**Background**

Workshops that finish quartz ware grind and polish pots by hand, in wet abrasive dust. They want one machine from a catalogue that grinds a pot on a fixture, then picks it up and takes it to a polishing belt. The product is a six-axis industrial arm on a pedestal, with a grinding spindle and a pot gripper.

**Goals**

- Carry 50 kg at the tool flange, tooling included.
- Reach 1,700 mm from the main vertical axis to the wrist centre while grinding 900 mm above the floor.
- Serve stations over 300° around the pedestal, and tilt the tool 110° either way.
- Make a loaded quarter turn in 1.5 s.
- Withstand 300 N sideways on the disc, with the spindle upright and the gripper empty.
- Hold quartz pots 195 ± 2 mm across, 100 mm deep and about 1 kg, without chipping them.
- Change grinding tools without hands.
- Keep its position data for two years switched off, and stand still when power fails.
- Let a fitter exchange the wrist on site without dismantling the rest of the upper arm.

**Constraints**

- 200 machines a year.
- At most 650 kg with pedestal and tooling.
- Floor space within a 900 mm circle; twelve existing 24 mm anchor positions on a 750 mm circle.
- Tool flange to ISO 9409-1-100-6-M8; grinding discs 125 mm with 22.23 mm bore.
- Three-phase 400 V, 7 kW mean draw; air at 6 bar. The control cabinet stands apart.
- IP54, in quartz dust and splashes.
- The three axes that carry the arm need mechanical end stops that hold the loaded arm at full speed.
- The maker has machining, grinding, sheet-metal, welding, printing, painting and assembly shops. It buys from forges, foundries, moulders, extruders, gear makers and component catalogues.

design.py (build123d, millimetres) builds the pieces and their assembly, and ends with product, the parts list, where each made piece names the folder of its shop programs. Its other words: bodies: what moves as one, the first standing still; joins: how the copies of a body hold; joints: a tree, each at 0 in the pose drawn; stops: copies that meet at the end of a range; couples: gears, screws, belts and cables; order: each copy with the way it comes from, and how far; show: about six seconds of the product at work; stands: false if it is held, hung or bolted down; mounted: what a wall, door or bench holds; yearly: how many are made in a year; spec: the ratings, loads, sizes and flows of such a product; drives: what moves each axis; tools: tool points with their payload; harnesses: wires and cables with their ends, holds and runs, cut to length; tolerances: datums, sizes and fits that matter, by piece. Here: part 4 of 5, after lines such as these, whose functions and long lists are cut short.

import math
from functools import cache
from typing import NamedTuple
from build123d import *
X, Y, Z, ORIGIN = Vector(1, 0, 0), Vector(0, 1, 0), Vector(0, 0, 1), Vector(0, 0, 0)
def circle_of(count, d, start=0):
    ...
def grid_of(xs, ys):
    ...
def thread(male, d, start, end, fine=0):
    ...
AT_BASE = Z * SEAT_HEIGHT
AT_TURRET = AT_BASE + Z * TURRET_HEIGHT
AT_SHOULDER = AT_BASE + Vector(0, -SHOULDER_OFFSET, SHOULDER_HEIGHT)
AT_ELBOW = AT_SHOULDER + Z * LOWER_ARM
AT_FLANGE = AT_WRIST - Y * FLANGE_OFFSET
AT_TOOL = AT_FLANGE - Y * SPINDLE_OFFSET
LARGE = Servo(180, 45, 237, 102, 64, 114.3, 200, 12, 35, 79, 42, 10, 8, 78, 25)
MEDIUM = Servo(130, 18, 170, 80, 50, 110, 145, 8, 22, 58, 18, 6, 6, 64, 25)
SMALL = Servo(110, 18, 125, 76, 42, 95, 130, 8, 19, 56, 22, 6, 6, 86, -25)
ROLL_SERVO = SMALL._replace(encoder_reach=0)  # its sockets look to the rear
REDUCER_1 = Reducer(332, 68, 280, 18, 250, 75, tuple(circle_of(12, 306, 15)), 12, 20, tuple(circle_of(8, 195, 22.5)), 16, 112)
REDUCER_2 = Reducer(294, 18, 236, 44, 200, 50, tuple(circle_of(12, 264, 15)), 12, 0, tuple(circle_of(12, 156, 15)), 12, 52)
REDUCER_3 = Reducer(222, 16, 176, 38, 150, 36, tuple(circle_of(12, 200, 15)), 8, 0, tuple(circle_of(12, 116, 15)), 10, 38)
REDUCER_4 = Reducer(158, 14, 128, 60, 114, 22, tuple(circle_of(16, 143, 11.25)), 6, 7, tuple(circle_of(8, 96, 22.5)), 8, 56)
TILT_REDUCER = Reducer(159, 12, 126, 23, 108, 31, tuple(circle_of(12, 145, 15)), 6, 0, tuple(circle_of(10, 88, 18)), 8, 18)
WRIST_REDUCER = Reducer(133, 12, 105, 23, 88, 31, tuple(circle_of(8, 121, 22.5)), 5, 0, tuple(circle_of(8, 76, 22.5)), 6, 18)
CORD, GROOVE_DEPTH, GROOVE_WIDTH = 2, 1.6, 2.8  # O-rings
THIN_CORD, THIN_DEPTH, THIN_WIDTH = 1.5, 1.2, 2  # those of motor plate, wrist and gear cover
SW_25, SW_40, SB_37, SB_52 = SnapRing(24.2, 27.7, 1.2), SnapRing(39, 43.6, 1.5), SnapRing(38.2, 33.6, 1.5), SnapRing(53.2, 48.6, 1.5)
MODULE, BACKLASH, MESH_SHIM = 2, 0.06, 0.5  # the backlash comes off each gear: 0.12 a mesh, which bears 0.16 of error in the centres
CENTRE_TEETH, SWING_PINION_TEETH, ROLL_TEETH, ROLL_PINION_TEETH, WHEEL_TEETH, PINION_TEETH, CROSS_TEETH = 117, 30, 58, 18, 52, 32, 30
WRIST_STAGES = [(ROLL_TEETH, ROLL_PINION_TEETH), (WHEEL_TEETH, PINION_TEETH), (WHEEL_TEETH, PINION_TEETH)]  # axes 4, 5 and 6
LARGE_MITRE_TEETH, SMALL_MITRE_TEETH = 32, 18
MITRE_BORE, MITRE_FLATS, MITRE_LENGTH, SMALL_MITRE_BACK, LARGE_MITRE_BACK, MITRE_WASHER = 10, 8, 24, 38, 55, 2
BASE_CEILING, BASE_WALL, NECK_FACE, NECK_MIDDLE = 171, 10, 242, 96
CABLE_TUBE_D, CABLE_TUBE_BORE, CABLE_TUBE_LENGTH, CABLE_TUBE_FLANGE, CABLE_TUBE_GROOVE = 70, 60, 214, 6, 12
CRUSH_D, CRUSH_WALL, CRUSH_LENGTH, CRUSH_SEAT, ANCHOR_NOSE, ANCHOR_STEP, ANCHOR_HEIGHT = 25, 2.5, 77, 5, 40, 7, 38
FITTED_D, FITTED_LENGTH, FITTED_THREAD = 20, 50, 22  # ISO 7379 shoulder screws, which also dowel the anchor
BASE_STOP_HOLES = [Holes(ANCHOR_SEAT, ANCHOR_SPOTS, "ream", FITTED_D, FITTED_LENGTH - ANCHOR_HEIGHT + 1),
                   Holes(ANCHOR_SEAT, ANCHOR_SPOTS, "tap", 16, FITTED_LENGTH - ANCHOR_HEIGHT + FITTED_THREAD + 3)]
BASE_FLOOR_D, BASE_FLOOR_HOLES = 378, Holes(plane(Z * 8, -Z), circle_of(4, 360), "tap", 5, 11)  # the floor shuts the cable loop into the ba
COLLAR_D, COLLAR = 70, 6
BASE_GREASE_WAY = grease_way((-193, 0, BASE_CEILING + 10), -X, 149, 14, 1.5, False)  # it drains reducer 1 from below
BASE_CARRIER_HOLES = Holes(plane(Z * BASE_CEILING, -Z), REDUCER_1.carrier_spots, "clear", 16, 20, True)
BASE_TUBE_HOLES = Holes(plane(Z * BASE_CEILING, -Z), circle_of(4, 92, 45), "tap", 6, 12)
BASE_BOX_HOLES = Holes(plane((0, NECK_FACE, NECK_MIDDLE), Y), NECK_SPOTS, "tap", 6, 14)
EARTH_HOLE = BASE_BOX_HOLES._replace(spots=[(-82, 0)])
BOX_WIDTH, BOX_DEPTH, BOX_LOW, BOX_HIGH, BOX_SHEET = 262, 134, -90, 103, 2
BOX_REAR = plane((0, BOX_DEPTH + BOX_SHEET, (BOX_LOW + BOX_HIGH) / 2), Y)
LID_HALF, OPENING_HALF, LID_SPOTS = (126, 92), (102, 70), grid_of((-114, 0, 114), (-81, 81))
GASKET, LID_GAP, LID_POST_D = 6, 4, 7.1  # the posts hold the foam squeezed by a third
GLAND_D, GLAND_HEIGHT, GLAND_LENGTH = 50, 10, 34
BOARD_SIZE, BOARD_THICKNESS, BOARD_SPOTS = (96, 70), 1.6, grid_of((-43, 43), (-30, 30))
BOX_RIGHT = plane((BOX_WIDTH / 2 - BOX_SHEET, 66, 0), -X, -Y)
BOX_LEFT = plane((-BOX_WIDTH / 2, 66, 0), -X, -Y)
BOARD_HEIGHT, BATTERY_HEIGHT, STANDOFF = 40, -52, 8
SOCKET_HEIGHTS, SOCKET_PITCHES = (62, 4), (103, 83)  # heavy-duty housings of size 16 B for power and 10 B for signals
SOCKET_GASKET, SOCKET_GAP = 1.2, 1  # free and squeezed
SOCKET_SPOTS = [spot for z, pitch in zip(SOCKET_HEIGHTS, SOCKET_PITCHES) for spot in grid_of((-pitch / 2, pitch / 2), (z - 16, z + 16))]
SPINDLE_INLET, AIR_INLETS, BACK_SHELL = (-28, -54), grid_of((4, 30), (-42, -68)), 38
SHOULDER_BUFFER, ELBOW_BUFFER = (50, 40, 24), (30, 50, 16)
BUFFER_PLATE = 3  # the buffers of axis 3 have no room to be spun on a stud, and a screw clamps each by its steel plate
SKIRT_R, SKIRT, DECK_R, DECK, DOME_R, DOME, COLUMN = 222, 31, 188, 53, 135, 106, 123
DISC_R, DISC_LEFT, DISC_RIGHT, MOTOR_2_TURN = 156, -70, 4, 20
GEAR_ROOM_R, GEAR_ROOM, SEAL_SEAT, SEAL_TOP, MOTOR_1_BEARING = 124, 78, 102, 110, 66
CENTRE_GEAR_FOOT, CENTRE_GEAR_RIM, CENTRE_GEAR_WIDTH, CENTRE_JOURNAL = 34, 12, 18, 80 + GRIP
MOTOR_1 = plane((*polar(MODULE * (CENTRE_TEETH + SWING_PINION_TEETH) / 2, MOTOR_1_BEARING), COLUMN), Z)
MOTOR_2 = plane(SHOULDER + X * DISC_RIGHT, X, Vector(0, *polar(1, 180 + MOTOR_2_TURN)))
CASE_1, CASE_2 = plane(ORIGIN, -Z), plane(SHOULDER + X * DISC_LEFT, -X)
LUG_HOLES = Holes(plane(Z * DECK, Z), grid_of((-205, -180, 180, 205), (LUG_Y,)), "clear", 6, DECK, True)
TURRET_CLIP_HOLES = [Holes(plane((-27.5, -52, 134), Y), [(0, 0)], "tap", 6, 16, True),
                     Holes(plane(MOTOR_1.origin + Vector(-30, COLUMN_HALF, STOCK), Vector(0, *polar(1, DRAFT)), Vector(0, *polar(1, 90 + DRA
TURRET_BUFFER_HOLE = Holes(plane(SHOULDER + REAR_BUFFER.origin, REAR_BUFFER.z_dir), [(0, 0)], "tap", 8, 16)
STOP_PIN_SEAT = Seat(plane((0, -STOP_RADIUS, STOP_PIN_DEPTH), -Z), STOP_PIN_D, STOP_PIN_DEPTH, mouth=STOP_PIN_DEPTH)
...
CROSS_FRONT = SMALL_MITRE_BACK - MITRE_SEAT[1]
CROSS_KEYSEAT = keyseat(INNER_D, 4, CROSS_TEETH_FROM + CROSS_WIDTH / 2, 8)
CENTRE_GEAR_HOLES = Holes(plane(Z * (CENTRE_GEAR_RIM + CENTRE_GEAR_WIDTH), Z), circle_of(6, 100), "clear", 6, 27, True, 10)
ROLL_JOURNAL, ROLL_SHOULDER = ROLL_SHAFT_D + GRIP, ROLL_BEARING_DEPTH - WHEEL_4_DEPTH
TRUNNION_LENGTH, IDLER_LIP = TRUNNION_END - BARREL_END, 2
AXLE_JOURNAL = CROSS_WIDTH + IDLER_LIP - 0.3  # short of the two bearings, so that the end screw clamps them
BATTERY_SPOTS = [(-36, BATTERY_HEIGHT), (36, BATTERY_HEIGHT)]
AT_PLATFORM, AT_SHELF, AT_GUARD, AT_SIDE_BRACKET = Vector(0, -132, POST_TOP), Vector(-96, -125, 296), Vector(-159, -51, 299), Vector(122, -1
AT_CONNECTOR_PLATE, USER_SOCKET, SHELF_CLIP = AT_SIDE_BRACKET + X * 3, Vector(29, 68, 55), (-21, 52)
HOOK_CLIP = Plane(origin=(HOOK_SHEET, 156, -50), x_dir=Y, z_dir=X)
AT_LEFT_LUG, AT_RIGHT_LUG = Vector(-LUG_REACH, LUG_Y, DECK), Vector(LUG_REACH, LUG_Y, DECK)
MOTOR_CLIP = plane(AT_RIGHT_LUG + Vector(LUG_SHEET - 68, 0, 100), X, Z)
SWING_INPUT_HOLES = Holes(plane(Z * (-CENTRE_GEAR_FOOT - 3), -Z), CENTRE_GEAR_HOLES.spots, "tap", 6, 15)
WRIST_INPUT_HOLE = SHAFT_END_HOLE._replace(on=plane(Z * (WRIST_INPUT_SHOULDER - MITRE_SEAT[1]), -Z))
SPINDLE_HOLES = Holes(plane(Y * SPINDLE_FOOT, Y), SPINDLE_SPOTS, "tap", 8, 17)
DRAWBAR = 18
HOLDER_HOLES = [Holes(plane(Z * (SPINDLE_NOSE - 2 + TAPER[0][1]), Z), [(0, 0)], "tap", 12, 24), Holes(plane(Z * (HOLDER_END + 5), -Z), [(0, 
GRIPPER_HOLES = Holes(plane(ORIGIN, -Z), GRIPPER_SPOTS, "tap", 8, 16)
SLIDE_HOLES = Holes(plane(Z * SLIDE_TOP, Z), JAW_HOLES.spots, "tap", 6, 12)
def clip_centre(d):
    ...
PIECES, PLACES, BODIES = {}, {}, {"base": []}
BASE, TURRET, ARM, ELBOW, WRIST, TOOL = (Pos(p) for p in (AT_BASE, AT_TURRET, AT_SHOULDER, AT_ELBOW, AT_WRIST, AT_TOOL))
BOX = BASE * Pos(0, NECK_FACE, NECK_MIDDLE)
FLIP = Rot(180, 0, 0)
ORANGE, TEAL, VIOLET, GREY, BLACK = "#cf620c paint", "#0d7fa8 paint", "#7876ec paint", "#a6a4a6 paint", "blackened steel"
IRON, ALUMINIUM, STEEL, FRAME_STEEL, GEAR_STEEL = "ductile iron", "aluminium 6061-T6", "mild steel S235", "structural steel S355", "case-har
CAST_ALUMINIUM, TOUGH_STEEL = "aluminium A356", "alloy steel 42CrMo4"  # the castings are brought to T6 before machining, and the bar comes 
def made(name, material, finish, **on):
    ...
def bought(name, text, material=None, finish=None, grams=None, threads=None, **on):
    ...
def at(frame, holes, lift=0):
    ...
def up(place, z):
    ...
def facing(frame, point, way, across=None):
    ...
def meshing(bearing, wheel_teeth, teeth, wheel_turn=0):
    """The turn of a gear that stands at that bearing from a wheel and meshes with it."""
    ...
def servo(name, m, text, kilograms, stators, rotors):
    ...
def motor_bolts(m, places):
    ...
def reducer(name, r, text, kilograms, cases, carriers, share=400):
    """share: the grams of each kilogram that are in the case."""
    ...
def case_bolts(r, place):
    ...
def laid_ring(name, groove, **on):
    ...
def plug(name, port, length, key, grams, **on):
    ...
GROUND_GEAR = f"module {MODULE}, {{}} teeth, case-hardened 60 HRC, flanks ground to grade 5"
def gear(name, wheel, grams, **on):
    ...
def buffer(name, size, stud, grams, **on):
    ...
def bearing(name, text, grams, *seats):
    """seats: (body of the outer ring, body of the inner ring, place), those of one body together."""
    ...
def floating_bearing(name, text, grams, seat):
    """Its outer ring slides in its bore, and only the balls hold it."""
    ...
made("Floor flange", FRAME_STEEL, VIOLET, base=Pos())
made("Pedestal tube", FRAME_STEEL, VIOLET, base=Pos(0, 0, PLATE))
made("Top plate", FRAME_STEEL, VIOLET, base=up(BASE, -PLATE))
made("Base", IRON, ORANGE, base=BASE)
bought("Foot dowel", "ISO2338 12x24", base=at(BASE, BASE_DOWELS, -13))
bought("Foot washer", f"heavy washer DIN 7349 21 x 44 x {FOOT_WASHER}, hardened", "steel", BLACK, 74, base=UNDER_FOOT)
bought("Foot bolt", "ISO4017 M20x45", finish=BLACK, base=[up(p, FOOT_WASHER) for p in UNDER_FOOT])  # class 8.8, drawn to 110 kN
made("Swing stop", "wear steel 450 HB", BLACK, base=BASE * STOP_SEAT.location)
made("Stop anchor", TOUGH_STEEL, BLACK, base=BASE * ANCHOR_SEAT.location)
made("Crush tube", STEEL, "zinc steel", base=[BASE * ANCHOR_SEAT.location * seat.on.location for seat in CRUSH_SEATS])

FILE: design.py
bought("Swing stop screw", f"shoulder screw {FITTED_D} x {FITTED_LENGTH}, M16, ISO 7379, 12.9", "steel", BLACK, 220,
       [thread(True, 16, Z * -FITTED_LENGTH, Z * (-FITTED_LENGTH - FITTED_THREAD))], base=at(BASE, BASE_STOP_HOLES[0], ANCHOR_HEIGHT))
made("Stop pin", TOUGH_STEEL, BLACK, turret=TURRET * STOP_PIN_SEAT.on.location)
made("Base floor", "steel DC01", ORANGE, base=BASE * BASE_FLOOR_HOLES.on.location)
bought("Floor screw", "ISO7380 M5x10", base=at(BASE, BASE_FLOOR_HOLES, BOX_SHEET))
plug("Drain plug", BASE_GREASE_WAY[1], 10, 7, 9, base=at(BASE, BASE_GREASE_WAY[1]))
made("Cable tube", "steel C45", "zinc steel", base=up(BASE, BASE_CEILING - CABLE_TUBE_FLANGE))
bought("Cable tube ring", f"ORING {CABLE_TUBE_D - 3.5}x{CORD}", base=up(BASE, BASE_CEILING - CABLE_TUBE_FLANGE + CABLE_TUBE_GROOVE + GROOVE_WIDTH / 2))
bought("Cable tube screw", "ISO4762 M6x16", base=at(BASE, BASE_TUBE_HOLES, CABLE_TUBE_FLANGE))
bought("Tube bush", f"push-in end bush for a {CABLE_TUBE_BORE} mm conduit, nylon", "PA6", "black plastic", 15,
       base=[up(BASE, BASE_CEILING - CABLE_TUBE_FLANGE) * FLIP, up(BASE, BASE_CEILING - CABLE_TUBE_FLANGE + CABLE_TUBE_LENGTH)])

# ---- Base box
LEFT_WALL, RIGHT_WALL = BOX * BOX_LEFT.location, BOX * BOX_RIGHT.location
STANDOFFS = [RIGHT_WALL * Pos(x, y, -BOX_SHEET) for x, y in [(x, y + BOARD_HEIGHT) for x, y in BOARD_SPOTS] + BATTERY_SPOTS]
SOCKET_BOLTS = [LEFT_WALL * Pos(*spot) for spot in SOCKET_SPOTS]
REAR_WALL = BOX * BOX_REAR.location
INLET, USER, GLAND = LEFT_WALL * Pos(*SPINDLE_INLET), facing(ELBOW, AT_CONNECTOR_PLATE + USER_SOCKET, -Y), facing(BOX, Z * GLAND_HEIGHT, -Y)
made("Box tray", "steel DC01", ORANGE, base=BOX)
made("Box hood", "steel DC01", ORANGE, base=BOX)
made("Box lid", "steel DC01", ORANGE, base=up(REAR_WALL, LID_GAP))
made("Lid gasket", "foam", "black rubber", base=up(REAR_WALL, (LID_GAP - GASKET) / 2))  # closed-cell EPDM
TRUNK_GLAND = "split EMC cable gland M50 x 1.5 with multiple insert and lock nut, IP54"
bought("Trunk gland", TRUNK_GLAND, "brass", "steel", 210, [thread(True, GLAND_D, ORIGIN, Z * -12, 1.5)], base=GLAND)
bought("Trunk gland nut", TRUNK_GLAND, "brass", "steel", 35, [thread(False, GLAND_D, ORIGIN, Z * 5, 1.5)], base=up(GLAND, -BOX_SHEET) * FLIP)
bought("Earth screw", "ISO4762 M6x12", base=at(BASE, EARTH_HOLE, BOX_SHEET + 1))
bought("Lid post", f"STANDOFF M5x{LID_GAP + BOX_SHEET}", base=[REAR_WALL * Pos(*spot, -BOX_SHEET) for spot in LID_SPOTS])
bought("Box screw", "ISO4762 M6x12", base=at(BASE, BASE_BOX_HOLES, BOX_SHEET))
bought("Clinch nut", "CLINCH M4", base=[up(p, -BOX_SHEET) * FLIP for p in SOCKET_BOLTS])
bought("Lid screw", "ISO7380 M5x8", base=[REAR_WALL * Pos(*spot, LID_GAP + BOX_SHEET) for spot in LID_SPOTS])
bought("Standoff", f"STANDOFF M3x{STANDOFF}", base=STANDOFFS)
made("Junction board", "FR4", "green plastic", base=RIGHT_WALL * Pos(0, BOARD_HEIGHT, STANDOFF - BOX_SHEET))
bought("Battery", "lithium cell ER26500, 3.6 V 8.5 Ah, in a holder with leads", "plastic", "black plastic", 70, base=RIGHT_WALL * Pos(0, BATTERY_HEIGHT, STANDOFF - BOX_SHEET))
bought("Board screw", "ISO7380 M3x6", base=[up(p, STANDOFF + BOARD_THICKNESS) for p in STANDOFFS])
bought("Controller socket", "heavy-duty bulkhead inlet 16 B, IP65, 40 male crimp contacts and leading earth, 500 V 16 A", "aluminium", "grey paint", 240,
       base=LEFT_WALL * Pos(0, SOCKET_HEIGHTS[0], SOCKET_GAP))
bought("Signal socket", "heavy-duty bulkhead socket 10 B, IP65, 42 female crimp contacts and earth, 250 V 10 A", "aluminium", "grey paint", 190,
       base=LEFT_WALL * Pos(0, SOCKET_HEIGHTS[1], SOCKET_GAP))
for name, size, height in zip(("Power gasket", "Signal gasket"), (16, 10), SOCKET_HEIGHTS):
    bought(name, f"flange gasket for a bulkhead housing {size} B, nbr", "rubber NBR", "black rubber", 2, base=LEFT_WALL * Pos(0, height, (SOCKET_GAP - SOCKET_GASKET) / 2))
bought("Socket screw", "ISO4762 M4x12", base=[up(p, SOCKET_GAP + 4) for p in SOCKET_BOLTS])
POWER_INLET = "M23 power inlet, 5 male contacts and leading earth, 630 V 28 A, with lock nut M25x1.5"
ROUND_SOCKET = "M23 signal socket, 12 female contacts, 160 V 8 A, IP67 with moulded back shell and lock nut M25x1.5"
AIR_UNION = "bulkhead push-in union for 4 mm hose, with lock nut M12x1"
bought("Spindle inlet", POWER_INLET, "brass", "steel", 70, [thread(True, 25, ORIGIN, Z * -14, 1.5)], base=INLET)
bought("Spindle inlet nut", POWER_INLET, "brass", "steel", 10, [thread(False, 25, ORIGIN, Z * 4, 1.5)], base=up(INLET, -BOX_SHEET) * FLIP)
bought("Round socket", ROUND_SOCKET, "brass", BLACK, 70, [thread(True, 25, ORIGIN, Z * -14, 1.5)], elbow=USER)
bought("Round socket nut", ROUND_SOCKET, "brass", "steel", 10, [thread(False, 25, ORIGIN, Z * 4, 1.5)], elbow=up(USER, -2) * FLIP)
bought("Air union", AIR_UNION, "brass", "steel", 15, [thread(True, 12, ORIGIN, Z * -16, 1)], base=[LEFT_WALL * Pos(*spot) for spot in AIR_INLETS])
bought("Air union nut", AIR_UNION, "brass", "steel", 4, [thread(False, 12, ORIGIN, Z * 4, 1)], base=[LEFT_WALL * Pos(*spot, -BOX_SHEET) * FLIP for spot in AIR_INLETS])

# ---- Axis 1
SWING, SWING_MOTOR = TURRET * CASE_1.location, TURRET * MOTOR_1.location
SWING_ROTOR = SWING_MOTOR * meshing(MOTOR_1_BEARING, CENTRE_TEETH, SWING_PINION_TEETH)
SWING_REDUCER = "hollow cycloidal reducer with main bearings and seal, size 200C, 36 to 1, 1960 N m"
made("Turret", IRON, ORANGE, turret=TURRET)
reducer("Swing", REDUCER_1, SWING_REDUCER, 46, dict(turret=SWING), dict(base=SWING))
bought("Swing input", SWING_REDUCER, "steel", "steel", 2900, SWING_INPUT_HOLES.threads(), centre_gear=SWING)
bought("Swing case screw", "ISO4762 M12x70", turret=case_bolts(REDUCER_1, SWING))
bought("Swing carrier screw", "ISO4762 M16x45", base=at(BASE, BASE_CARRIER_HOLES))
bought("Centre gear", f"centre gear of size 200C, {GROUND_GEAR.format(CENTRE_TEETH)}", GEAR_STEEL, "ground steel", 6370, centre_gear=up(TURRET, CENTRE_GEAR_FOOT))
bought("Centre gear screw", "ISO4762 M6x30", centre_gear=at(up(TURRET, CENTRE_GEAR_FOOT), CENTRE_GEAR_HOLES))
floating_bearing("Centre bearing", "thin section bearing 80 x 100 x 10, radial, 15 kN", (70, 62, 19), ("turret", "centre_gear", up(TURRET, GEAR_ROOM)))
bought("Tube seal", "rotary shaft seal 70 x 90 x 10, type A, nbr", "rubber", "black rubber", 55, turret=up(TURRET, SEAL_SEAT) * FLIP)
gear("Swing pinion", SWING_PINION, 440, motor_1=up(SWING_ROTOR, -LARGE.shaft - 1))
bought("Swing pinion washer", "shaft end washer 9 x 44 x 4", "steel", BLACK, 45, motor_1=up(SWING_ROTOR, -LARGE.shaft - 5))
bought("Swing pinion screw", "ISO4762 M8x20", motor_1=up(SWING_ROTOR, -LARGE.shaft - 5) * FLIP)

# ---- Axis 2
SHOULDER_CASE, SHOULDER_MOTOR = TURRET * CASE_2.location, TURRET * MOTOR_2.location
SHOULDER_GAP, ELBOW_GAP = DISC_RIGHT - DISC_LEFT, MOTOR_3_FACE - ELBOW_FACE
SHOULDER_REDUCER = "two-stage cycloidal reducer with main bearings, seal and input gear, size 300N, 171 to 1, 2940 N m"
servo("Large", LARGE, "AC servo motor 180, 400 V, 13.5 A, 4 kW, 19 N m to 2000 rpm, 50 N m peak, 4500 rpm at most, with 24 V brake and absolute encoder", 22,
      dict(turret=[SWING_MOTOR, SHOULDER_MOTOR]), dict(motor_1=SWING_ROTOR, motor_2=up(SHOULDER_CASE, -SHOULDER_GAP) * FLIP))
bought("Large motor screw", "ISO4762 M12x60", turret=motor_bolts(LARGE, [SWING_MOTOR, SHOULDER_MOTOR]))
reducer("Shoulder", REDUCER_2, SHOULDER_REDUCER, 33, dict(turret=SHOULDER_CASE), dict(lower_arm=SHOULDER_CASE))
bought("Shoulder input", SHOULDER_REDUCER, "steel", "steel", 950, motor_2=SHOULDER_CASE)
bought("Shoulder input screw", "ISO4762 M8x35", motor_2=up(SHOULDER_CASE, LARGE.shaft - SHOULDER_GAP + 17))
bought("Shoulder case screw", "ISO4762 M12x40", turret=case_bolts(REDUCER_2, SHOULDER_CASE))
made("Lower arm", CAST_ALUMINIUM, ORANGE, lower_arm=ARM)
bought("Shoulder washer", "ISO7089 M12", lower_arm=at(ARM, ARM_LOW_HOLES))
bought("Shoulder carrier screw", "ISO4762 M12x45", lower_arm=at(ARM, ARM_LOW_HOLES, 2.5))
buffer("Stop buffer", SHOULDER_BUFFER, 8, 105, lower_arm=at(ARM, ARM_BUFFER_HOLE), turret=at(TURRET, TURRET_BUFFER_HOLE))

# ---- Axis 3
ELBOW_CASE, ELBOW_MOTOR = ELBOW * CASE_3.location, ELBOW * MOTOR_3.location
ELBOW_REDUCER = "two-stage cycloidal reducer with main bearings, seal and input gear, size 125N, 141 to 1, 1200 N m"
made("Elbow housing", CAST_ALUMINIUM, ORANGE, elbow=ELBOW)
servo("Medium", MEDIUM, "AC servo motor 130, 400 V, 6 A, 2 kW, 9.5 N m to 2000 rpm, 28 N m peak, 4000 rpm at most, with 24 V brake and absolute encoder", 10,
      dict(elbow=[ELBOW_MOTOR]), dict(motor_3=up(ELBOW_CASE, -ELBOW_GAP) * FLIP))
bought("Medium motor screw", "ISO4762 M8x35", elbow=motor_bolts(MEDIUM, [ELBOW_MOTOR]))
reducer("Elbow", REDUCER_3, ELBOW_REDUCER, 14, dict(elbow=ELBOW_CASE), dict(lower_arm=ELBOW_CASE))
bought("Elbow input", ELBOW_REDUCER, "steel", "steel", 700, motor_3=ELBOW_CASE)
bought("Elbow input screw", "ISO4762 M6x30", motor_3=up(ELBOW_CASE, MEDIUM.shaft - ELBOW_GAP + 17))
bought("Elbow case screw", "ISO4762 M8x30", elbow=case_bolts(REDUCER_3, ELBOW_CASE))
bought("Elbow washer", "ISO7089 M10", lower_arm=at(ARM, ARM_HIGH_HOLES))
bought("Elbow carrier screw", "ISO4762 M10x45", lower_arm=at(ARM, ARM_HIGH_HOLES, 2))
ELBOW_BUFFER_SEATS = [p for holes in ELBOW_BUFFER_HOLES for p in at(ARM, holes)]
bought("Elbow buffer", "polyurethane buffer {} x {} x {}, 95 Shore A, on a steel plate with a sunk hole for M8".format(*ELBOW_BUFFER), "rubber", "#cf620c plastic", 55, lower_arm=ELBOW_BUFFER_SEATS)
bought("Elbow buffer screw", "ISO7380 M8x16", lower_arm=[up(p, BUFFER_PLATE) for p in ELBOW_BUFFER_SEATS])

# ---- Wrist motors and their gears
GEARBOX = ELBOW * REAR.location
WRIST_MOTORS = [GEARBOX * Pos(x, y, MOTOR_PLATE) * Rot(0, 0, turn) for (x, y), turn in zip(WRIST_MOTOR_SPOTS, WRIST_MOTOR_TURNS)]
ROTOR_4, ROTOR_5, ROTOR_6 = (GEARBOX * Pos(x, y, MOTOR_PLATE) * meshing(a, *stage) for (x, y), a, stage in zip(WRIST_MOTOR_SPOTS, WRIST_MOTOR_BEARINGS, WRIST_STAGES))
PINION_ENDS = dict(motor_4=up(ROTOR_4, -SMALL.collar - ROLL_PINION.length), motor_5=up(ROTOR_5, -SMALL.collar - WRIST_PINION.length),
                   motor_6=up(ROTOR_6, -SMALL.collar - WRIST_PINION.length))
made("Motor plate", ALUMINIUM, ORANGE, elbow=GEARBOX)
laid_ring("Motor plate ring", PLATE_GROOVE, elbow=GEARBOX)
bought("Motor plate screw", "ISO4762 M6x20", elbow=at(GEARBOX, PLATE_HOLES))
bought("Dowel", "ISO2338 6x16", elbow=at(ELBOW, ELBOW_DOWELS, -9), forearm=at(WRIST, BODY_DOWELS, -9), tilt=at(WRIST, NOSE_DOWELS, -9))
SMALL_SERVO = "AC servo motor 110, 400 V, 4.5 A, 1.25 kW, 4 N m to 3000 rpm, 12 N m peak, 6000 rpm at most, with 24 V brake and absolute encoder"
servo("Roll", ROLL_SERVO, f"{SMALL_SERVO}, socket right", 5.5, dict(elbow=WRIST_MOTORS[:1]), dict(motor_4=ROTOR_4))
servo("Small", SMALL, f"{SMALL_SERVO}, socket left", 5.5, dict(elbow=WRIST_MOTORS[1:]), dict(motor_5=ROTOR_5, motor_6=ROTOR_6))
bought("Small motor screw", "ISO4762 M8x30", elbow=motor_bolts(SMALL, WRIST_MOTORS))
gear("Roll pinion", ROLL_PINION, 200, motor_4=PINION_ENDS["motor_4"])
gear("Wrist pinion", WRIST_PINION, 415, motor_5=PINION_ENDS["motor_5"], motor_6=up(ROTOR_6, -SMALL.collar) * FLIP)
bought("Pinion washer", "shaft end washer 6.6 x 28 x 3", "steel", BLACK, 14, **{b: up(p, -3) for b, p in PINION_ENDS.items()})
bought("Roll pinion screw", "ISO4762 M6x35", motor_4=up(PINION_ENDS["motor_4"], -3) * FLIP)
bought("Wrist pinion screw", "ISO4762 M6x16", **{b: up(PINION_ENDS[b], -3) * FLIP for b in ("motor_5", "motor_6")})

# ---- Axis 4 and the three concentric shafts
ROLL, ROLL_SHAFT = ELBOW * CASE_4.location, up(GEARBOX, -WHEEL_4_DEPTH) * FLIP
TUBE, NECK = up(ROLL, REDUCER_4.flange + FOREARM_GAP), facing(WRIST, ORIGIN, Y)
MIDDLE, INNER = up(NECK, MIDDLE_FRONT), up(NECK, INNER_FRONT)
ROLL_REDUCER = "hollow cycloidal reducer with two main bearings and seal, size 160, 35 to 1, 400 N m, tilting moment 1660 N m (3320 in a stop)"
reducer("Roll", REDUCER_4, ROLL_REDUCER, 6.8, dict(elbow=ROLL), dict(forearm=ROLL), 240)
bought("Roll input", ROLL_REDUCER, "steel", "steel", 850, roll_shaft=ROLL)
bought("Roll case screw", "ISO4762 M6x20", elbow=case_bolts(REDUCER_4, ROLL))
bought("Forearm screw", "ISO4762 M8x100", forearm=[ROLL * Pos(x, y, -REDUCER_4.spigot) * FLIP for x, y in REDUCER_4.carrier_spots])
made("Forearm", CAST_ALUMINIUM, GREY, forearm=TUBE)
made("Hatch cover", STEEL, GREY, forearm=TUBE * HATCH.location)
laid_ring("Hatch ring", HATCH_GROOVE, forearm=TUBE)
bought("Hatch screw", "ISO7380 M4x10", finish=BLACK, forearm=at(TUBE, HATCH_HOLES, HATCH_SHEET))
made("Seal plate", ALUMINIUM, "aluminium", forearm=up(TUBE, FOREARM_RECESS))
bought("Seal plate ring", f"ORING {SEAL_PLATE_D - 2 * CORD}x{CORD}", forearm=up(TUBE, FOREARM_RECESS + SEAL_PLATE_LAND + GROOVE_WIDTH / 2))
bought("Middle seal", "rotary shaft seal 25 x 35 x 7, type A, nbr", "rubber", "black rubber", 7, forearm=up(TUBE, FOREARM_RECESS + 8) * FLIP)
made("Roll shaft", TOUGH_STEEL, BLACK, roll_shaft=ROLL_SHAFT)
made("Middle shaft", TOUGH_STEEL, BLACK, middle_shaft=MIDDLE)
made("Inner shaft", TOUGH_STEEL, BLACK, inner_shaft=INNER)
gear("Roll wheel", ROLL_WHEEL, 540, roll_shaft=ROLL_SHAFT)
gear("Middle wheel", MIDDLE_WHEEL, 880, middle_shaft=up(GEARBOX, -WHEEL_5_DEPTH) * FLIP)
gear("Inner wheel", INNER_WHEEL, 925, inner_shaft=up(GEARBOX, -WHEEL_6_DEPTH - WHEEL_WIDTH))
bought("Long key", "parallel key DIN6885 A 6 x 6 x 25, steel C45", "steel", "steel", 7, roll_shaft=ROLL_SHAFT * ROLL_KEYSEATS[0].on.location)
bought("Roll wheel key", "parallel key DIN6885 A 6 x 6 x 12, steel C45", "steel", "steel", 3, roll_shaft=ROLL_SHAFT * ROLL_KEYSEATS[1].on.location)
bought("Middle wheel key", "parallel key DIN6885 A 4 x 4 x 14, steel C45", "steel", "steel", 2, middle_shaft=MIDDLE * MIDDLE_KEYSEATS[0].on.location)
bought("Inner wheel key", "parallel key DIN6885 A 4 x 4 x 14, steel C45", "steel", "steel", 2, inner_shaft=INNER * INNER_KEYSEATS[0].on.location)
bought("Middle circlip", "shaft circlip DIN 471 25 x 1.2", "spring steel", BLACK, 2, middle_shaft=up(GEARBOX, -WHEEL_5_DEPTH))
bought("Inner circlip", "shaft circlip DIN 471 12 x 1", "spring steel", BLACK, 0.5, inner_shaft=up(GEARBOX, -WHEEL_6_DEPTH - WHEEL_WIDTH - 1))
bought("Middle shim", "support ring 25 x 28.6 x 6", "steel", "steel", 7, middle_shaft=up(GEARBOX, -WHEEL_4_DEPTH - MIDDLE_BEARING_DEPTH))
bought("Inner shim", "support ring 12 x 16 x 2", "steel", "steel", 1.4, inner_shaft=up(GEARBOX, -2))
bearing("Shaft bearing", "thin section bearing 40 x 52 x 7, radial, 3.4 kN", 34, ("elbow", "roll_shaft", up(GEARBOX, -ROLL_BEARING_DEPTH - 7)),
        *(("forearm", "middle_shaft", up(NECK, y)) for y in NECK_BEARINGS))
bought("Shaft snap ring", "shaft snap ring SW 40", "spring steel", BLACK, 3.5, roll_shaft=up(ROLL_SHAFT, ROLL_SHOULDER + 7), middle_shaft=up(NECK, NECK_RINGS))
bought("Keeper screw", "flanged button head screw ISO 7380-2 M6 x 12", "steel", BLACK, 4, [thread(True, 6, ORIGIN, Z * -12)], elbow=at(ELBOW, KEEPER_HOLES))
bearing("Middle bearing", "BEARING 6805", None, ("roll_shaft", "middle_shaft", up(ROLL_SHAFT, MIDDLE_BEARING_DEPTH)))
bought("Middle snap ring", "shaft snap ring SW 25", "spring steel", BLACK, 1.3, middle_shaft=up(ROLL_SHAFT, MIDDLE_BEARING_DEPTH + 7))
bought("Roll snap ring", "bore snap ring SB 37", "spring steel", BLACK, 3, roll_shaft=up(ROLL_SHAFT, MIDDLE_BEARING_DEPTH - SB_37.thickness))
NEEDLE_BEARING, NEEDLES = "drawn cup needle bearing HK1214-2RS, 12 x 16 x 14, sealed and greased", [up(MIDDLE, z) for z in (NEEDLE_DEPTH - NEEDLE_WIDTH, MIDDLE_LENGTH - NEEDLE_DEPTH)]
bought("Needle cup", NEEDLE_BEARING, "steel", "steel", 5, middle_shaft=NEEDLES)
bought("Needle cage", NEEDLE_BEARING, "bearing steel", "ground steel", 3, inner_shaft=NEEDLES)
bearing("Pilot bearing", "BEARING 6901", None, ("elbow", "inner_shaft", GEARBOX))

# ---- Axes 5 and 6
TILT_CASE, NOSE_CASE = WRIST * CASE_5.location, WRIST * CASE_6.location
TILT_TURN, CROSS_TURN = Rot(0, 0, 180 / LARGE_MITRE_TEETH), 180 / SMALL_MITRE_TEETH
REAR_CROSS, FRONT_CROSS = (facing(WRIST, Y * y, X) * Rot(0, 0, CROSS_TURN) for y in (0, -CROSS_DISTANCE))
IDLER_AXLE = facing(WRIST, Y * (-CROSS_DISTANCE / 2), X)
MITRES = dict(rear_cross_shaft=REAR_CROSS, front_cross_shaft=FRONT_CROSS, flange_input=facing(WRIST, Y * -CROSS_DISTANCE, -Y))
TILT_MITRE = facing(WRIST, ORIGIN, -X) * TILT_TURN
MITRE_FRONTS = {**{b: up(p, SMALL_MITRE_BACK - MITRE_LENGTH - MITRE_WASHER) for b, p in MITRES.items()}, "tilt_input": up(TILT_MITRE, LARGE_MITRE_BACK - MITRE_LENGTH - MITRE_WASHER)}
FLANGE = facing(Pos(AT_FLANGE), ORIGIN, -Y)
BEND_REDUCER = "cycloidal reducer with main bearings, seal and input shaft, size 42N, 81 to 1, 412 N m, tilting moment 1660 N m"
SMALL_REDUCER = "cycloidal reducer with main bearings, seal and input shaft, size 25N, 51 to 1, 245 N m, tilting moment 780 N m"
made("Wrist body", CAST_ALUMINIUM, ORANGE, forearm=WRIST)
bought("Neck ring", f"ORING {NECK_RING}x{THIN_CORD}", forearm=up(NECK, NECK_LENGTH - THIN_DEPTH / 2))
made("Trunnion sleeve", GEAR_STEEL, BLACK, forearm=facing(WRIST, X * BARREL_END, X))
bought("Wrist washer", "small washer ISO 7092 6.4 x 11 x 1.6, hardened, captive on its screw", "steel", BLACK, 0.8, forearm=at(WRIST, BODY_NECK_HOLES, FOREARM_END_WALL))
bought("Wrist screw", "ISO4762 M6x30", forearm=at(WRIST, BODY_NECK_HOLES, FOREARM_END_WALL + 1.6))
made("Neck spacer", "steel C45", BLACK, forearm=up(NECK, NECK_BEARINGS[0] + 7))
bought("Neck snap ring", "bore snap ring SB 52", "spring steel", BLACK, 4, forearm=up(NECK, NECK_RINGS))
bought("Neck seal", "rotary shaft seal 40 x 52 x 7, type A, nbr", "rubber", "black rubber", 13, forearm=up(NECK, NECK_RINGS + SB_52.width() + 7) * FLIP)
bought("Neck mitre", "mitre gear, module 2, 32 teeth, hardened and lapped, with hollow splined shank", "steel", "ground steel", 440, middle_shaft=NECK)
bought("Inner mitre", "mitre gear, module 2, 18 teeth, hardened and lapped, with splined shank", "steel", "ground steel", 135, inner_shaft=NECK)
bearing("Mitre bearing", "BEARING 6804", None, *(("middle_shaft", "inner_shaft", up(NECK, y)) for y in MITRE_BEARINGS))
made("Mitre spacer", "steel C45", BLACK, inner_shaft=up(NECK, MITRE_BEARINGS[0] + 7))
bought("Mitre seal", "rotary shaft seal 20 x 26 x 4, nbr", "rubber", "black rubber", 2, middle_shaft=up(NECK, MITRE_SEAL) * FLIP)
# A shim in each pair of mitres is picked to set its mesh; they are drawn at their middle size
bought("Inner mitre shim", f"shim ring 20 x 23.6 x {MESH_SHIM}, steel", "steel", "steel", 0.5, inner_shaft=up(NECK, MITRE_BEARINGS[0] - MESH_SHIM))
bought("Mitre shim", f"shim ring 10 x 16 x {MESH_SHIM}, steel, DIN 988", "steel", "steel", 0.5, flange_input=up(MITRES["flange_input"], SMALL_MITRE_BACK),
       tilt_input=up(TILT_MITRE, LARGE_MITRE_BACK))
bought("Tilt mitre", "mitre gear, module 2, 32 teeth, hardened and lapped", "steel", "ground steel", 240, tilt_input=TILT_MITRE)
bought("Small mitre", "mitre gear, module 2, 18 teeth, hardened and lapped", "steel", "ground steel", 70, **MITRES)
bought("Mitre washer", f"shaft end washer 4.3 x 12 x {MITRE_WASHER}", "steel", BLACK, 1.5, **MITRE_FRONTS)
bought("Mitre screw", "ISO4762 M4x12", **{b: p * FLIP for b, p in MITRE_FRONTS.items()})
reducer("Tilt", TILT_REDUCER, BEND_REDUCER, 5.6, dict(forearm=TILT_CASE), dict(tilt=TILT_CASE))
bought("Tilt input", BEND_REDUCER, "steel", "steel", 110, WRIST_INPUT_HOLE.threads(), tilt_input=TILT_CASE * TILT_TURN)
reducer("Wrist", WRIST_REDUCER, SMALL_REDUCER, 3.6, dict(tilt=NOSE_CASE), dict(flange=NOSE_CASE))
bought("Wrist input", SMALL_REDUCER, "steel", "steel", 110, WRIST_INPUT_HOLE.threads(), flange_input=NOSE_CASE)
bought("Tilt case screw", "ISO4762 M6x25", forearm=case_bolts(TILT_REDUCER, TILT_CASE))
made("Tilt housing", CAST_ALUMINIUM, TEAL, tilt=WRIST)
made("Tilt cheek", CAST_ALUMINIUM, ORANGE, tilt=WRIST)
bought("Tilt washer", "ISO7089 M8", tilt=at(WRIST, CHEEK_CARRIER_HOLES))
bought("Tilt carrier screw", "ISO4762 M8x30", tilt=at(WRIST, CHEEK_CARRIER_HOLES, 1.6))
bought("Cheek washer", "ISO7089 M10", tilt=at(WRIST, CHEEK_ARM_HOLES))
bought("Cheek screw", "ISO4762 M10x40", tilt=at(WRIST, CHEEK_ARM_HOLES, 2))
floating_bearing("Trunnion bearing", "thin section bearing 50 x 65 x 7, radial, 6.1 kN", (24, 21, 7), ("tilt", "forearm", facing(WRIST, X * (TRUNNION_END - 7), X)))
bought("Trunnion seal", "rotary shaft seal 50 x 62 x 5, nbr", "rubber", "black rubber", 10, tilt=facing(WRIST, X * 51, X))
CROSS_SHAFTS = dict(rear_cross_shaft=REAR_CROSS, front_cross_shaft=FRONT_CROSS)
made("Cross shaft", TOUGH_STEEL, BLACK, **{b: up(p, CROSS_FRONT) for b, p in CROSS_SHAFTS.items()})
gear("Cross wheel", CROSS_WHEEL, 210, **{b: up(p, CROSS_GEAR) for b, p in CROSS_SHAFTS.items()})
bought("Cross key", "parallel key DIN6885 A 4 x 4 x 8, steel C45", "steel", "steel", 1, **{b: up(p, CROSS_FRONT) * CROSS_KEYSEAT.on.location for b, p in CROSS_SHAFTS.items()})
bearing("Cross bearing", "BEARING 6001", None, *(("forearm", "rear_cross_shaft", up(REAR_CROSS, x)) for x in CROSS_BEARINGS),
        *(("tilt", "front_cross_shaft", up(FRONT_CROSS, x)) for x in CROSS_BEARINGS))
made("Cross spacer", "steel C45", BLACK, forearm=up(REAR_CROSS, CROSS_BEARINGS[0] + 8), tilt=up(FRONT_CROSS, CROSS_BEARINGS[0] + 8))
made("Cross sleeve", "steel C45", BLACK, **{b: [up(p, x + 8) for x in CROSS_BEARINGS] for b, p in CROSS_SHAFTS.items()})

bought("Cross circlip", "bore circlip DIN 472 28 x 1.2", "spring steel", BLACK, 2, forearm=up(REAR_CROSS, CROSS_BEARINGS[1] + 8), tilt=up(FRONT_CROSS, CROSS_BEARINGS[1] + 8))
bought("Idler", f"precision spur gear, {GROUND_GEAR.format(CROSS_TEETH)}, {CROSS_WIDTH} wide, bored for two bearings 6800", GEAR_STEEL, "ground steel", 200,
       idler=up(IDLER_AXLE, CROSS_GEAR) * meshing(180, CROSS_TEETH, CROSS_TEETH, CROSS_TURN))
bearing("Idler bearing", "BEARING 6800", None, *(("idler", "tilt", up(IDLER_AXLE, CROSS_GEAR + x)) for x in (0, 5 + IDLER_LIP)))
bought("Idler shim", "support ring 10 x 12.8 x 2", "steel", "steel", 0.8, tilt=up(IDLER_AXLE, CROSS_GEAR + 5))
made("Idler axle", TOUGH_STEEL, BLACK, tilt=up(IDLER_AXLE, CROSS_GEAR + AXLE_JOURNAL) * FLIP)
IDLER_END = up(IDLER_AXLE, CROSS_GEAR + CROSS_WIDTH + IDLER_LIP)
bought("Idler washer", f"shaft end washer 4.3 x 12 x {MITRE_WASHER}", "steel", BLACK, 1.5, tilt=IDLER_END)
bought("Idler screw", "ISO4762 M4x12", tilt=up(IDLER_END, MITRE_WASHER))
made("Gear cover", CAST_ALUMINIUM, ORANGE, tilt=WRIST)
laid_ring("Cover ring", COVER_GROOVE, tilt=WRIST)
bought("Cover screw", "ISO4762 M5x20", tilt=at(WRIST, COVER_HOLES))
made("Nose ring", ALUMINIUM, TEAL, tilt=NOSE_CASE)
bought("Nose screw", "ISO4762 M5x30", tilt=at(NOSE_CASE, RING_HOLES))
made("Tool flange", TOUGH_STEEL, ORANGE, flange=FLANGE)
bought("Flange screw", "ISO4762 M6x20", flange=at(FLANGE, FLANGE_CARRIER_HOLES))
plug("Grease plug", NOSE_DRAIN, 8, 5, 4, turret=[p for h in TURRET_PLUGS for p in at(TURRET, h)], lower_arm=[p for h in ARM_PLUGS for p in at(ARM, h)],
     elbow=[p for h in ELBOW_PLUGS for p in at(ELBOW, h)], forearm=[p for h in BODY_PLUGS for p in at(WRIST, h)], tilt=at(WRIST, NOSE_DRAIN))
plug("Access plug", NOSE_WAY[1], 10, 8, 16, tilt=at(WRIST, NOSE_WAY[1], -2))

# ---- Brackets and guards
GUARDS = [ARM * holes.on.offset(SPACER_SLEEVE).location for holes in GUARD_HOLES]
GUARD_POSTS = [p for holes in GUARD_HOLES for p in at(ARM, holes)]
made("Platform", STEEL, ORANGE, elbow=ELBOW * Pos(AT_PLATFORM))
made("Shelf", STEEL, ORANGE, elbow=ELBOW * Pos(AT_SHELF))
made("Hose guard", STEEL, ORANGE, elbow=ELBOW * Pos(AT_GUARD))
made("Hooked plate", STEEL, ORANGE, elbow=ELBOW * HOOK.location)
made("Side bracket", STEEL, ORANGE, elbow=ELBOW * Pos(AT_SIDE_BRACKET))
made("Connector plate", "steel DC01", ORANGE, elbow=ELBOW * Pos(AT_CONNECTOR_PLATE))
made("Lower guard", STEEL, TEAL, lower_arm=GUARDS[0])
made("Upper guard", STEEL, TEAL, lower_arm=GUARDS[2])
made("Middle guard", STEEL, ORANGE, lower_arm=GUARDS[1])
PIECES["Middle guard"]["folder"] = PIECES["Upper guard"]["folder"]
made("Shoulder bracket", STEEL, ORANGE, turret=TURRET * Pos(AT_LEFT_LUG))
made("Motor bracket", STEEL, ORANGE, turret=TURRET * Pos(AT_RIGHT_LUG))
bought("Platform screw", "ISO7380 M5x12", finish=BLACK, elbow=at(ELBOW, POST_HOLES, 3))
bought("Side bracket screw", "ISO7380 M5x12", finish=BLACK, elbow=at(ELBOW, SIDE_TOP_HOLES, 3))
bought("Connector plate screw", "ISO7380 M5x16", finish=BLACK, elbow=at(ELBOW, SIDE_HOLES, 5))
bought("Shelf screw", "ISO7380 M6x12", finish=BLACK, elbow=at(ELBOW, SHELF_HOLES, 3))
bought("Hook screw", "ISO7380 M6x16", finish=BLACK, elbow=at(ELBOW, HOOK_HOLES, HOOK_SHEET))
bought("Lug screw", "ISO4762 M6x70", turret=at(TURRET, LUG_HOLES, LUG_SHEET))
bought("Lug nut", "ISO7040 M6", turret=[p * FLIP for p in at(TURRET, LUG_HOLES, -DECK)])
bought("Guard screw", "ISO7380 M6x45", finish=BLACK, lower_arm=[up(p, SPACER_SLEEVE + GUARD_SHEET) for p in GUARD_POSTS])

# ---- Tooling
BACK = up(FLANGE, SPACER_LENGTH)
GRIPPER = facing(TOOL, X * GRIPPER_SEAT, X)
JAWS = dict(upper_jaw=GRIPPER, lower_jaw=GRIPPER * Rot(0, 0, 180))
BARS = {b: p * Pos(0, PIN_HEIGHT, SLIDE_TOP + JAW_REACH) for b, p in JAWS.items()}
SPINDLE = "air-cooled spindle motor ISO 30 with drawbar, 380 V, 4.5 kW, 7 N m to 6000 rpm, 12000 rpm at most, with thermal and clamp switch"
PARALLEL_GRIPPER = "parallel gripper 160 (air cylinder and rack set), 16 mm a jaw, 600 N of both jaws at 6 bar, with a double pilot-operated check valve on its ports"
made("Tool spacer", ALUMINIUM, VIOLET, flange=FLANGE)
made("Back plate", ALUMINIUM, VIOLET, flange=BACK)
made("Side plate", ALUMINIUM, VIOLET, flange=up(GRIPPER, -SIDE_PLATE))
bought("Tool dowel", "ISO2338 8x20", flange=[FLANGE * Pos(*TOOL_DOWEL_SPOT[0], z) for z in (-9, SPACER_LENGTH - 10)])
bought("Spindle dowel", "ISO2338 8x20", flange=[BACK * Pos(*spot, BACK_PLATE - 11) for spot in SPINDLE_DOWEL_SPOTS])
bought("Side dowel", "ISO2338 6x16", flange=at(up(GRIPPER, -SIDE_PLATE), SIDE_EDGE_DOWELS, -9) + [GRIPPER * Pos(*spot, -9) for spot in GRIPPER_DOWEL_SPOTS])
bought("Tool screw", "ISO4762 M8x80", flange=at(BACK, BACK_TOOL_HOLES))
bought("Corner screw", "ISO4762 M6x35", flange=[BACK * Pos(*spot) * FLIP for spot in CORNER_SPOTS])
bought("Spindle", SPINDLE, "aluminium", "#38383b paint", 17000, SPINDLE_HOLES.threads(), flange=TOOL)
bought("Spindle shaft", SPINDLE, "steel", "steel", 5000, [thread(True, 12, HOLDER_HOLES[0].on.origin, HOLDER_HOLES[0].on.origin - Z * DRAWBAR)], spindle=TOOL)
bought("Spindle screw", "ISO4762 M8x35", flange=[BACK * Pos(*spot) * FLIP for spot in SPINDLE_SPOTS])
bought("Holder", "long tool holder ISO 30 for screw-in tools M12", "steel", "steel", 2300, [t for h in HOLDER_HOLES for t in h.threads()], spindle=TOOL)
made("Arbor", TOUGH_STEEL, "steel", spindle=up(TOOL, DISC_SEAT))
bought("Disc", "diamond grinding disc 125 x 22.23, 12200 rpm", "steel", "#1c1c1e paint", 450, spindle=up(TOOL, DISC_SEAT))
made("Disc flange", TOUGH_STEEL, BLACK, spindle=up(TOOL, DISC_SEAT - DISC_HUB) * FLIP)
bought("Disc screw", "ISO10642 M8x20", spindle=up(TOOL, DISC_SEAT - DISC_HUB - DISC_FLANGE) * FLIP)
bought("Gripper", PARALLEL_GRIPPER, "aluminium", "#5b5b43 paint", 2100, GRIPPER_HOLES.threads(), flange=GRIPPER)
bought("Upper slide", PARALLEL_GRIPPER, "steel", "ground steel", 300, SLIDE_HOLES.threads(), upper_jaw=JAWS["upper_jaw"])
bought("Lower slide", PARALLEL_GRIPPER, "steel", "ground steel", 300, SLIDE_HOLES.threads(), lower_jaw=JAWS["lower_jaw"])
bought("Gripper screw", "ISO4762 M8x20", flange=at(up(GRIPPER, -SIDE_PLATE), SIDE_GRIPPER_HOLES))
made("Jaw", ALUMINIUM, "aluminium", **{b: up(p, SLIDE_TOP) for b, p in JAWS.items()})
bought("Jaw screw", "ISO4762 M6x16", **{b: at(up(p, SLIDE_TOP), JAW_HOLES) for b, p in JAWS.items()})
bought("Jaw dowel", "ISO2338 4x16", **{b: at(up(p, SLIDE_TOP), JAW_DOWELS, -17) for b, p in JAWS.items()})
made("Jaw bar", ALUMINIUM, "aluminium", **BARS)
bought("Jaw bar screw", "ISO4762 M5x20", **{b: at(p, BAR_HOLES) for b, p in BARS.items()})
bought("Jaw lip screw", "ISO4762 M5x16", finish="zinc steel", **{b: at(up(p, SLIDE_TOP), JAW_LIP_HOLE) for b, p in JAWS.items()})
made("Gripping pin", TOUGH_STEEL, BLACK, **{b: at(p, BAR_PIN_HOLES) for b, p in BARS.items()})
bought("Pin sleeve", "polyurethane sleeve 10 x 13 x 86", "rubber", "#f08a50 plastic", 6, **{b: at(p, BAR_PIN_HOLES, PIN_COLLAR) for b, p in BARS.items()})
bought("Pot", "quartz pot 195 x 100, the workpiece", "glass", "#46505c paint", 900, flange=up(GRIPPER, SLIDE_TOP + JAW_REACH + BAR_THICKNESS))
PIECES["Pot"]["prop"] = True
PIECES["Jaw bar"]["threads"], PIECES["Gripping pin"]["threads"] = BAR_PIN_HOLES.threads(), [thread(True, 8, Z * -2.5, Z * -PIN_STUD)]
PIECES["Arbor"]["threads"] = [thread(True, 12, Z * (ARBOR_LENGTH + 7), Z * (ARBOR_LENGTH + 22))]
for name in ("Middle circlip", "Inner circlip", "Cross circlip", "Shaft snap ring", "Middle snap ring", "Roll snap ring", "Neck snap ring"):
    PIECES[name]["flexible"] = True

# ---- Cable clips
TRUNK_POST = at(TURRET, TURRET_CLIP_HOLES[0])[0]
ARM_CLIPS = [at(ARM, holes)[0] * Rot(0, 0, 180) for holes in ARM_CLIP_HOLES]
GUARD_CLIP = GUARDS[0] * Pos(0, -GUARD_CLIP_REACH, GUARD_SHEET) * Rot(0, 0, 180 + GUARD_CLIP_LEAN)
BRACKET_CLIP, MOTOR_1_CLIP, MOTOR_2_CLIP = TURRET * SHOULDER_CLIP.location, at(TURRET, TURRET_CLIP_HOLES[1])[0], TURRET * MOTOR_CLIP.location
ELBOW_CLIPS = [ELBOW * HOOK.location * HOOK_CLIP.location, facing(ELBOW, AT_SHELF + Vector(SHELF_CLIP), -Z, -X), *at(ELBOW, ELBOW_CLIP_HOLE)]
FOREARM_CLIPS = [at(TUBE, holes)[0] for holes in FOREARM_CLIP_HOLES]
CHEEK_CLIP, TOOL_CLIP = at(WRIST, CHEEK_CLIP_HOLE)[0], at(BACK, BACK_CLIP_HOLE)[0]
P_CLIP = "cushioned loop clip for a {} mm bundle, M6"
bought("Spacer sleeve", f"spacer sleeve 6.6 x 14 x {SPACER_SLEEVE}", "steel", "zinc steel", 30, turret=TRUNK_POST, lower_arm=GUARD_POSTS)
bought("Trunk clip", P_CLIP.format(CLIP_SIZES["Trunk"]), "steel", "zinc steel", 22, turret=up(TRUNK_POST, SPACER_SLEEVE))

bought("Trunk clip screw", "ISO4762 M6x45", turret=up(TRUNK_POST, SPACER_SLEEVE + CLIP_TAB))
bought("Arm clip", P_CLIP.format(CLIP_SIZES["Arm"]), "steel", "zinc steel", 19, turret=BRACKET_CLIP, lower_arm=[GUARD_CLIP, *ARM_CLIPS], elbow=ELBOW_CLIPS[:2])
bought("Branch clip", P_CLIP.format(CLIP_SIZES["Branch"]), "steel", "zinc steel", 15, turret=MOTOR_1_CLIP)
bought("Lead clip", P_CLIP.format(CLIP_SIZES["Lead"]), "steel", "zinc steel", 13, turret=MOTOR_2_CLIP, elbow=ELBOW_CLIPS[2], forearm=FOREARM_CLIPS[0])
bought("Tool clip", P_CLIP.format(CLIP_SIZES["Tool"]), "steel", "zinc steel", 17, forearm=FOREARM_CLIPS[1], tilt=CHEEK_CLIP, flange=TOOL_CLIP)
bought("Clip screw", "ISO4762 M6x12", turret=up(MOTOR_1_CLIP, CLIP_TAB), lower_arm=[up(p, CLIP_TAB) for p in ARM_CLIPS], elbow=up(ELBOW_CLIPS[2], CLIP_TAB),
       forearm=[up(p, CLIP_TAB) for p in FOREARM_CLIPS], tilt=up(CHEEK_CLIP, CLIP_TAB), flange=up(TOOL_CLIP, CLIP_TAB))
bought("Bracket clip screw", "ISO4762 M6x8", turret=[up(p, CLIP_TAB) for p in (BRACKET_CLIP, MOTOR_2_CLIP)])
bought("Clip bolt", "ISO4762 M6x16", elbow=[up(p, CLIP_TAB) for p in ELBOW_CLIPS[:2]], lower_arm=up(GUARD_CLIP, CLIP_TAB))
bought("Clip nut", "ISO7040 M6", elbow=[up(p, -t) * FLIP for p, t in zip(ELBOW_CLIPS, (HOOK_SHEET, 3))], lower_arm=up(GUARD_CLIP, -GUARD_SHEET) * FLIP)
TRUNK_HOLD = (PLACES["Trunk clip"][0] * Pos(clip_centre(CLIP_SIZES["Trunk"]))).position
made("Dust collar", "rubber NBR", "black rubber", turret=Pos(TRUNK_HOLD - Z * (8 + COLLAR)))


# ======== Wiring
# The cabinet holds the mains switch, the six amplifiers, the spindle's inverter, the 24 V and 5 V supplies, the air valves and the
# stop circuit: its two contactors cut amplifiers and inverter, and all six brakes fall in.
#   rail                 source                           load                                   way
#   3 x 400 V, 13.5 A    amplifiers 1, 2 (36 A peak)      motors 1, 2                            power inlet, screened 4 mm2, M23
#   3 x 400 V, 6 A       amplifier 3 (18 A peak)          motor 3                                power inlet, screened 1 mm2, M23
#   3 x 400 V, 4.5 A     amplifiers 4 to 6 (14 A peak)    motors 4 to 6                          power inlet, screened 0.75 mm2, M23
#   24 V, 6 x 0.8 A      each amplifier's brake output    brakes 1 to 6                          a pair of 0.25 mm2 to each motor, for 3 to 6 in its power cable
#   5 V, 0.6 A           controller                       encoders 1 to 6, RS-485                signal socket, junction board, screened pairs, M17
#   3.6 V, 0.3 mA        lithium cell in the box          the encoders' turn counters            a fuse to each of its two sockets, the same cables
#   24 V, 1 A            controller's inputs and outputs  user socket at the elbow               signal socket, screened cable
#   3 x 380 V, 9 A       inverter                         spindle                                spindle inlet, screened 1.5 mm2, tool plug, first gland
#   24 V, 20 mA          inputs of inverter, controller   spindle's thermal and clamp switch     signal socket, screened pairs, tool plug, second gland
#   earth                the cabinet's earth bar          box and base; each motor               power inlet, 4 mm2 to the earth screw; a core to each motor
#   air, 6 bar           5/2 valve                        gripper                                unions 1 and 2, 4 mm hoses, tool plug
#   air, 6 and 1 bar     3/2 valve, regulator             spindle's tool release and purge       unions 3 and 4, 4 mm hoses, tool plug
# Every screen is earthed on the box in the trunk's gland, and at its far end in the shell of its plug.

SIGNAL_NETS = ["+5V", "+5V", "GND", "GND", *(f"ENC{n}_{line}" for n in range(1, 7) for line in "AB"), "CELL_SENSE", "SCREEN"]
USER_NETS = ["IO_24V", "IO_0V", "IN1", "IN2", "OUT1", "OUT2"]
CORE_COLOURS = ["red", "black", "blue", "violet", "brown", "grey"]
AIR_LINES = (1, 2, 3, 4)
SWITCH_NETS = ["HOT", "HOT_0V", "CLAMPED", "CLAMPED_24V"]
POWER_CABLES = {1.5: 7, 1: 6.5, 0.75: 6}  # thin-walled ETFE, by the conductor in mm2: the outside diameter
SINGLE_CORE_D, BRAKE_PAIR_D = 4.4, 3.6  # the large motors are fed by single cores, which bear the turn in the base better than one thick cable
# axis: motor, its type, conductor in mm2, amps, and the way that the cables leave its angled plugs
MOTOR_LEADS = {1: ("Large motor-1", LARGE, 4, 13.5, -Z), 2: ("Large motor-2", LARGE, 4, 13.5, -MOTOR_2.x_dir), 3: ("Medium motor-1", MEDIUM, 1, 6, Z),
               4: ("Roll motor-1", ROLL_SERVO, 0.75, 4.5, Z), 5: ("Small motor-1", SMALL, 0.75, 4.5, -Y), 6: ("Small motor-2", SMALL, 0.75, 4.5, Y)}


def encoder_nets(n):
    return ["+5V", "GND", f"ENC{n}_A", f"ENC{n}_B", "VBAT", "SCREEN"]


def place_of(copy):
    name, _, number = copy.rpartition("-")
    return Plane(PLACES[name][int(number) - 1])


def wire_end(copy, by, point, way, **more):
    """point and way are in the piece's own coordinates."""
    on = place_of(copy)
    return {"on": copy, "by": by, "at": on.from_local_coords(point), "out": on.from_local_coords(way) - on.origin, **more}


def contacts(copy, depth, spots):
    """The rear of a socket's insert."""
    middle = sum((Vector(x, y, -depth) for x, y in spots), ORIGIN) / len(spots)
    return wire_end(copy, "ferrule", middle, -Z, pins={str(k + 1): place_of(copy).from_local_coords((x, y, -depth)) for k, (x, y) in enumerate(spots)})


def gland_end(gland):
    """Four cores go through it to the terminals in the spindle's box."""
    return wire_end("Spindle-1", "screw", gland, Z, pins={str(k + 1): AT_TOOL + gland + Vector(spot) for k, spot in enumerate(circle_of(4, 4))})


def clip_hold(copy):
    return {"by": copy, "at": place_of(copy).from_local_coords(clip_centre(CLIP_SIZES[copy.split()[0]])), "along": place_of(copy).y_dir}


def clip_holds(name, *numbers):
    return {f"{name.lower()} {k}": clip_hold(f"{name} clip-{k}") for k in numbers}


def bare(origin, *via):
    """A run; the points that lead it are measured from origin."""
    return [origin + Vector(stop) if isinstance(stop, tuple) else stop for stop in via]


def sleeved(origin, *via):
    """In a closed polyurethane sleeve."""
    return {"via": bare(origin, *via), "cover": "sleeve"}


def power_cables(name, start, end, size, amps, first=1, pair=()):
    cores = [*((phase, colour, amps) for phase, colour in zip("UVW", ("brown", "black", "grey"))), ("PE", "green-yellow", 0), *((net, "white 0.25 mm2", 0.8) for net in pair)]
    cores = [[f"{name}_{net}", str(first + k), str(k + 1), colour, current] for k, (net, colour, current) in enumerate(cores)]
    if size in POWER_CABLES:
        cables = [(f"4x{size}{' + 2x0.25' * bool(pair)}", POWER_CABLES[size], cores)]
    else:
        cables = [*((f"1x{size}", SINGLE_CORE_D, [core]) for core in cores[:4]), ("2x0.25", BRAKE_PAIR_D, cores[4:])]
    return [{"kind": f"{kind} screened torsion robot cable, ETFE, 600 V", "d": d, "from": start, "to": end, "cores": inside} for kind, d, inside in cables]


def signal_cable(start, end, nets, first=1, last=1, amps=0.1):
    """first and last: the lowest pin at each end."""
    return {"kind": f"{len(nets)}x0.14 screened twisted-pair torsion robot cable", "d": 3.5 + len(nets) / 4, "from": start, "to": end,
            "cores": [[net, str(first + k), str(last + k), CORE_COLOURS[k], amps] for k, net in enumerate(nets)]}


def hose(start, end):
    return {"kind": "PU hose 4x2.5", "d": 4, "from": start, "to": end}


AT_BOX = BOX.position
AT_TOOL_PLUGS = (clip_hold("Lead clip-3")["at"] + clip_hold("Tool clip-1")["at"]) / 2
# The dress pack parts from the arm's harness between the two clips of the forearm: plug, its place across the bundle, and the length to each clip
TOOL_PLUGS = {"spindle plug": ("M12 power 4", 2, -10, 73), "switch plug": ("M12 4", 2, 9, 80), **{f"coupling {k}": ("fitting", -14, 8 * k - 20, 125) for k in AIR_LINES}}


def tool_plugs(way, other):
    return {name: {"body": "forearm", "by": by, "at": AT_TOOL_PLUGS + Vector(x, 0, z), "out": way, "mates": f"{other}.{name}", "keyed": "coding and numbered sleeves"}
            for name, (by, x, z, _) in TOOL_PLUGS.items()}


ARM_HARNESS = {
    "name": "Arm", "after": "Disc screw-1",
    "ends": {"drives": contacts("Controller socket-1", 12, grid_of(range(-24, 25, 6), range(-9, 10, 6))),
             "io": contacts("Signal socket-1", 12, grid_of((18, 23), range(-10, 11, 5))),
             "inverter": contacts("Spindle inlet-1", 14, circle_of(4, 12)), "user": contacts("Round socket-1", BACK_SHELL, circle_of(6, 4)), **tool_plugs(Y, "Tool"),
             **{f"union {k}": wire_end(f"Air union-{k}", "fitting", Z * -16, -Z) for k in AIR_LINES},
             **{f"board {n}": {"board": "Junction board-1", "ref": f"J{n}", "keyed": "numbered sleeves"} for n in MOTOR_LEADS},
             **{f"{name} {n}": wire_end(copy, plug, mouth.origin, mouth.z_dir, exit=way, keyed="coding and length") for n, (copy, m, _, _, way) in MOTOR_LEADS.items()
                for name, plug, mouth in zip(("motor", "encoder"), ("M23 6", "M17 6"), m.sockets())}},
    "holds": {**clip_holds("Trunk", 1), **clip_holds("Arm", 1, 2, 3, 4, 5, 6), **clip_holds("Branch", 1), **clip_holds("Lead", 1, 2, 3),
              "box": {"by": "Trunk gland-1", "at": up(GLAND, (GLAND_LENGTH - 12) / 2).position, "along": Y, "after": "@box"},
              "rear": {"at": AT_ELBOW + Vector(-108, 85, 270), "along": Y}, "right": {"at": AT_ELBOW + Vector(95, 165, 85), "along": X + Y}},

    "runs": [["box", 170, "drives"], ["box", 145, "io"], ["box", 195, "inverter"], *(["box", length, f"union {k}"] for k, length in zip(AIR_LINES, (170, 185, 155, 170))),
             *(["box", length, f"board {n}"] for n, length in zip(MOTOR_LEADS, (180, 160, 150) * 2)),
             # the trunk makes one loose turn on the floor of the base and rises through the tube: the turn winds and unwinds with axis 1
             sleeved(AT_BASE, "box", 1030, (25, 135, 100), (115, 75, 75), (140, -30, 50), (70, -125, 35), (-50, -135, 30), (-125, -60, 30), (-85, 5, 40), (-15, 5, 95),
                     (0, 0, 200), (0, 0, 340), "trunk 1"),
             sleeved(AT_TURRET, "trunk 1", 380, (-25, 20, 185), (-55, 80, 160), (-58, 195, 125), "branch 1", 280, (140, 238, 125), (170, 180, 160), "lead 1"),
             sleeved(AT_TURRET, "branch 1", 250, (88, 265, 170), "motor 1"), bare(AT_TURRET, "branch 1", 315, (70, 250, 180), (48, 245, 300), "encoder 1"),
             sleeved(AT_TURRET, "lead 1", 225, "motor 2"), ["lead 1", 260, "encoder 2"],
             sleeved(AT_TURRET, "trunk 1", 720, (-15, 0, 190), (-70, 20, 210), (-115, 75, 165), (-150, 150, 100), (-200, 205, 45), (-260, 185, 15), (-292, 115, 30), "arm 1"),
             sleeved(AT_SHOULDER, "arm 1", 684, (-295, 160, -100), (-291, 55, -10), (-286, -35, 90), (-282, -60, 225), "arm 2", 121, "arm 3", 121, "arm 4"),
             sleeved(AT_ELBOW, "arm 4", 605, (-290, -10, -60), (-310, -150, 0), "arm 5", 400, (-280, -305, 205), (-200, -260, 245), (-145, -180, 255), "arm 6",
                     165, "rear", 310, (-126, 155, 220), (-108, 150, 150), (-80, 120, 85), "lead 2", 150, "right"),
             ["rear", 175, "motor 4"], ["rear", 160, "encoder 4"], ["arm 6", 150, "motor 5"], ["arm 6", 190, "encoder 5"],
             ["right", 130, "motor 3"], ["right", 180, "encoder 3"], ["right", 150, "motor 6"], ["right", 130, "encoder 6"],
             bare(AT_ELBOW, "right", 330, (150, 190, 150), (150, 90, 180), "user"),
             sleeved(AT_ELBOW, "arm 5", 700, (-290, -320, 270), (-190, -340, 290), (-120, -380, 200), "lead 3"), *(["lead 3", length, name] for name, (*_, length) in TOOL_PLUGS.items())],
    "cables": [*(cable for n, (_, _, size, amps, _) in MOTOR_LEADS.items() for cable in power_cables(f"M{n}", "drives", f"motor {n}", size, amps, 6 * n - 5, ("BRAKE", "BRAKE_0V"))),
               *(signal_cable(f"board {n}", f"encoder {n}", encoder_nets(n)) for n in MOTOR_LEADS), signal_cable("io", "user", USER_NETS),
               *power_cables("SPINDLE", "inverter", "spindle plug", 1.5, 9), signal_cable("io", "switch plug", SWITCH_NETS, len(USER_NETS) + 1),
               *(hose(f"union {k}", f"coupling {k}") for k in AIR_LINES)]}
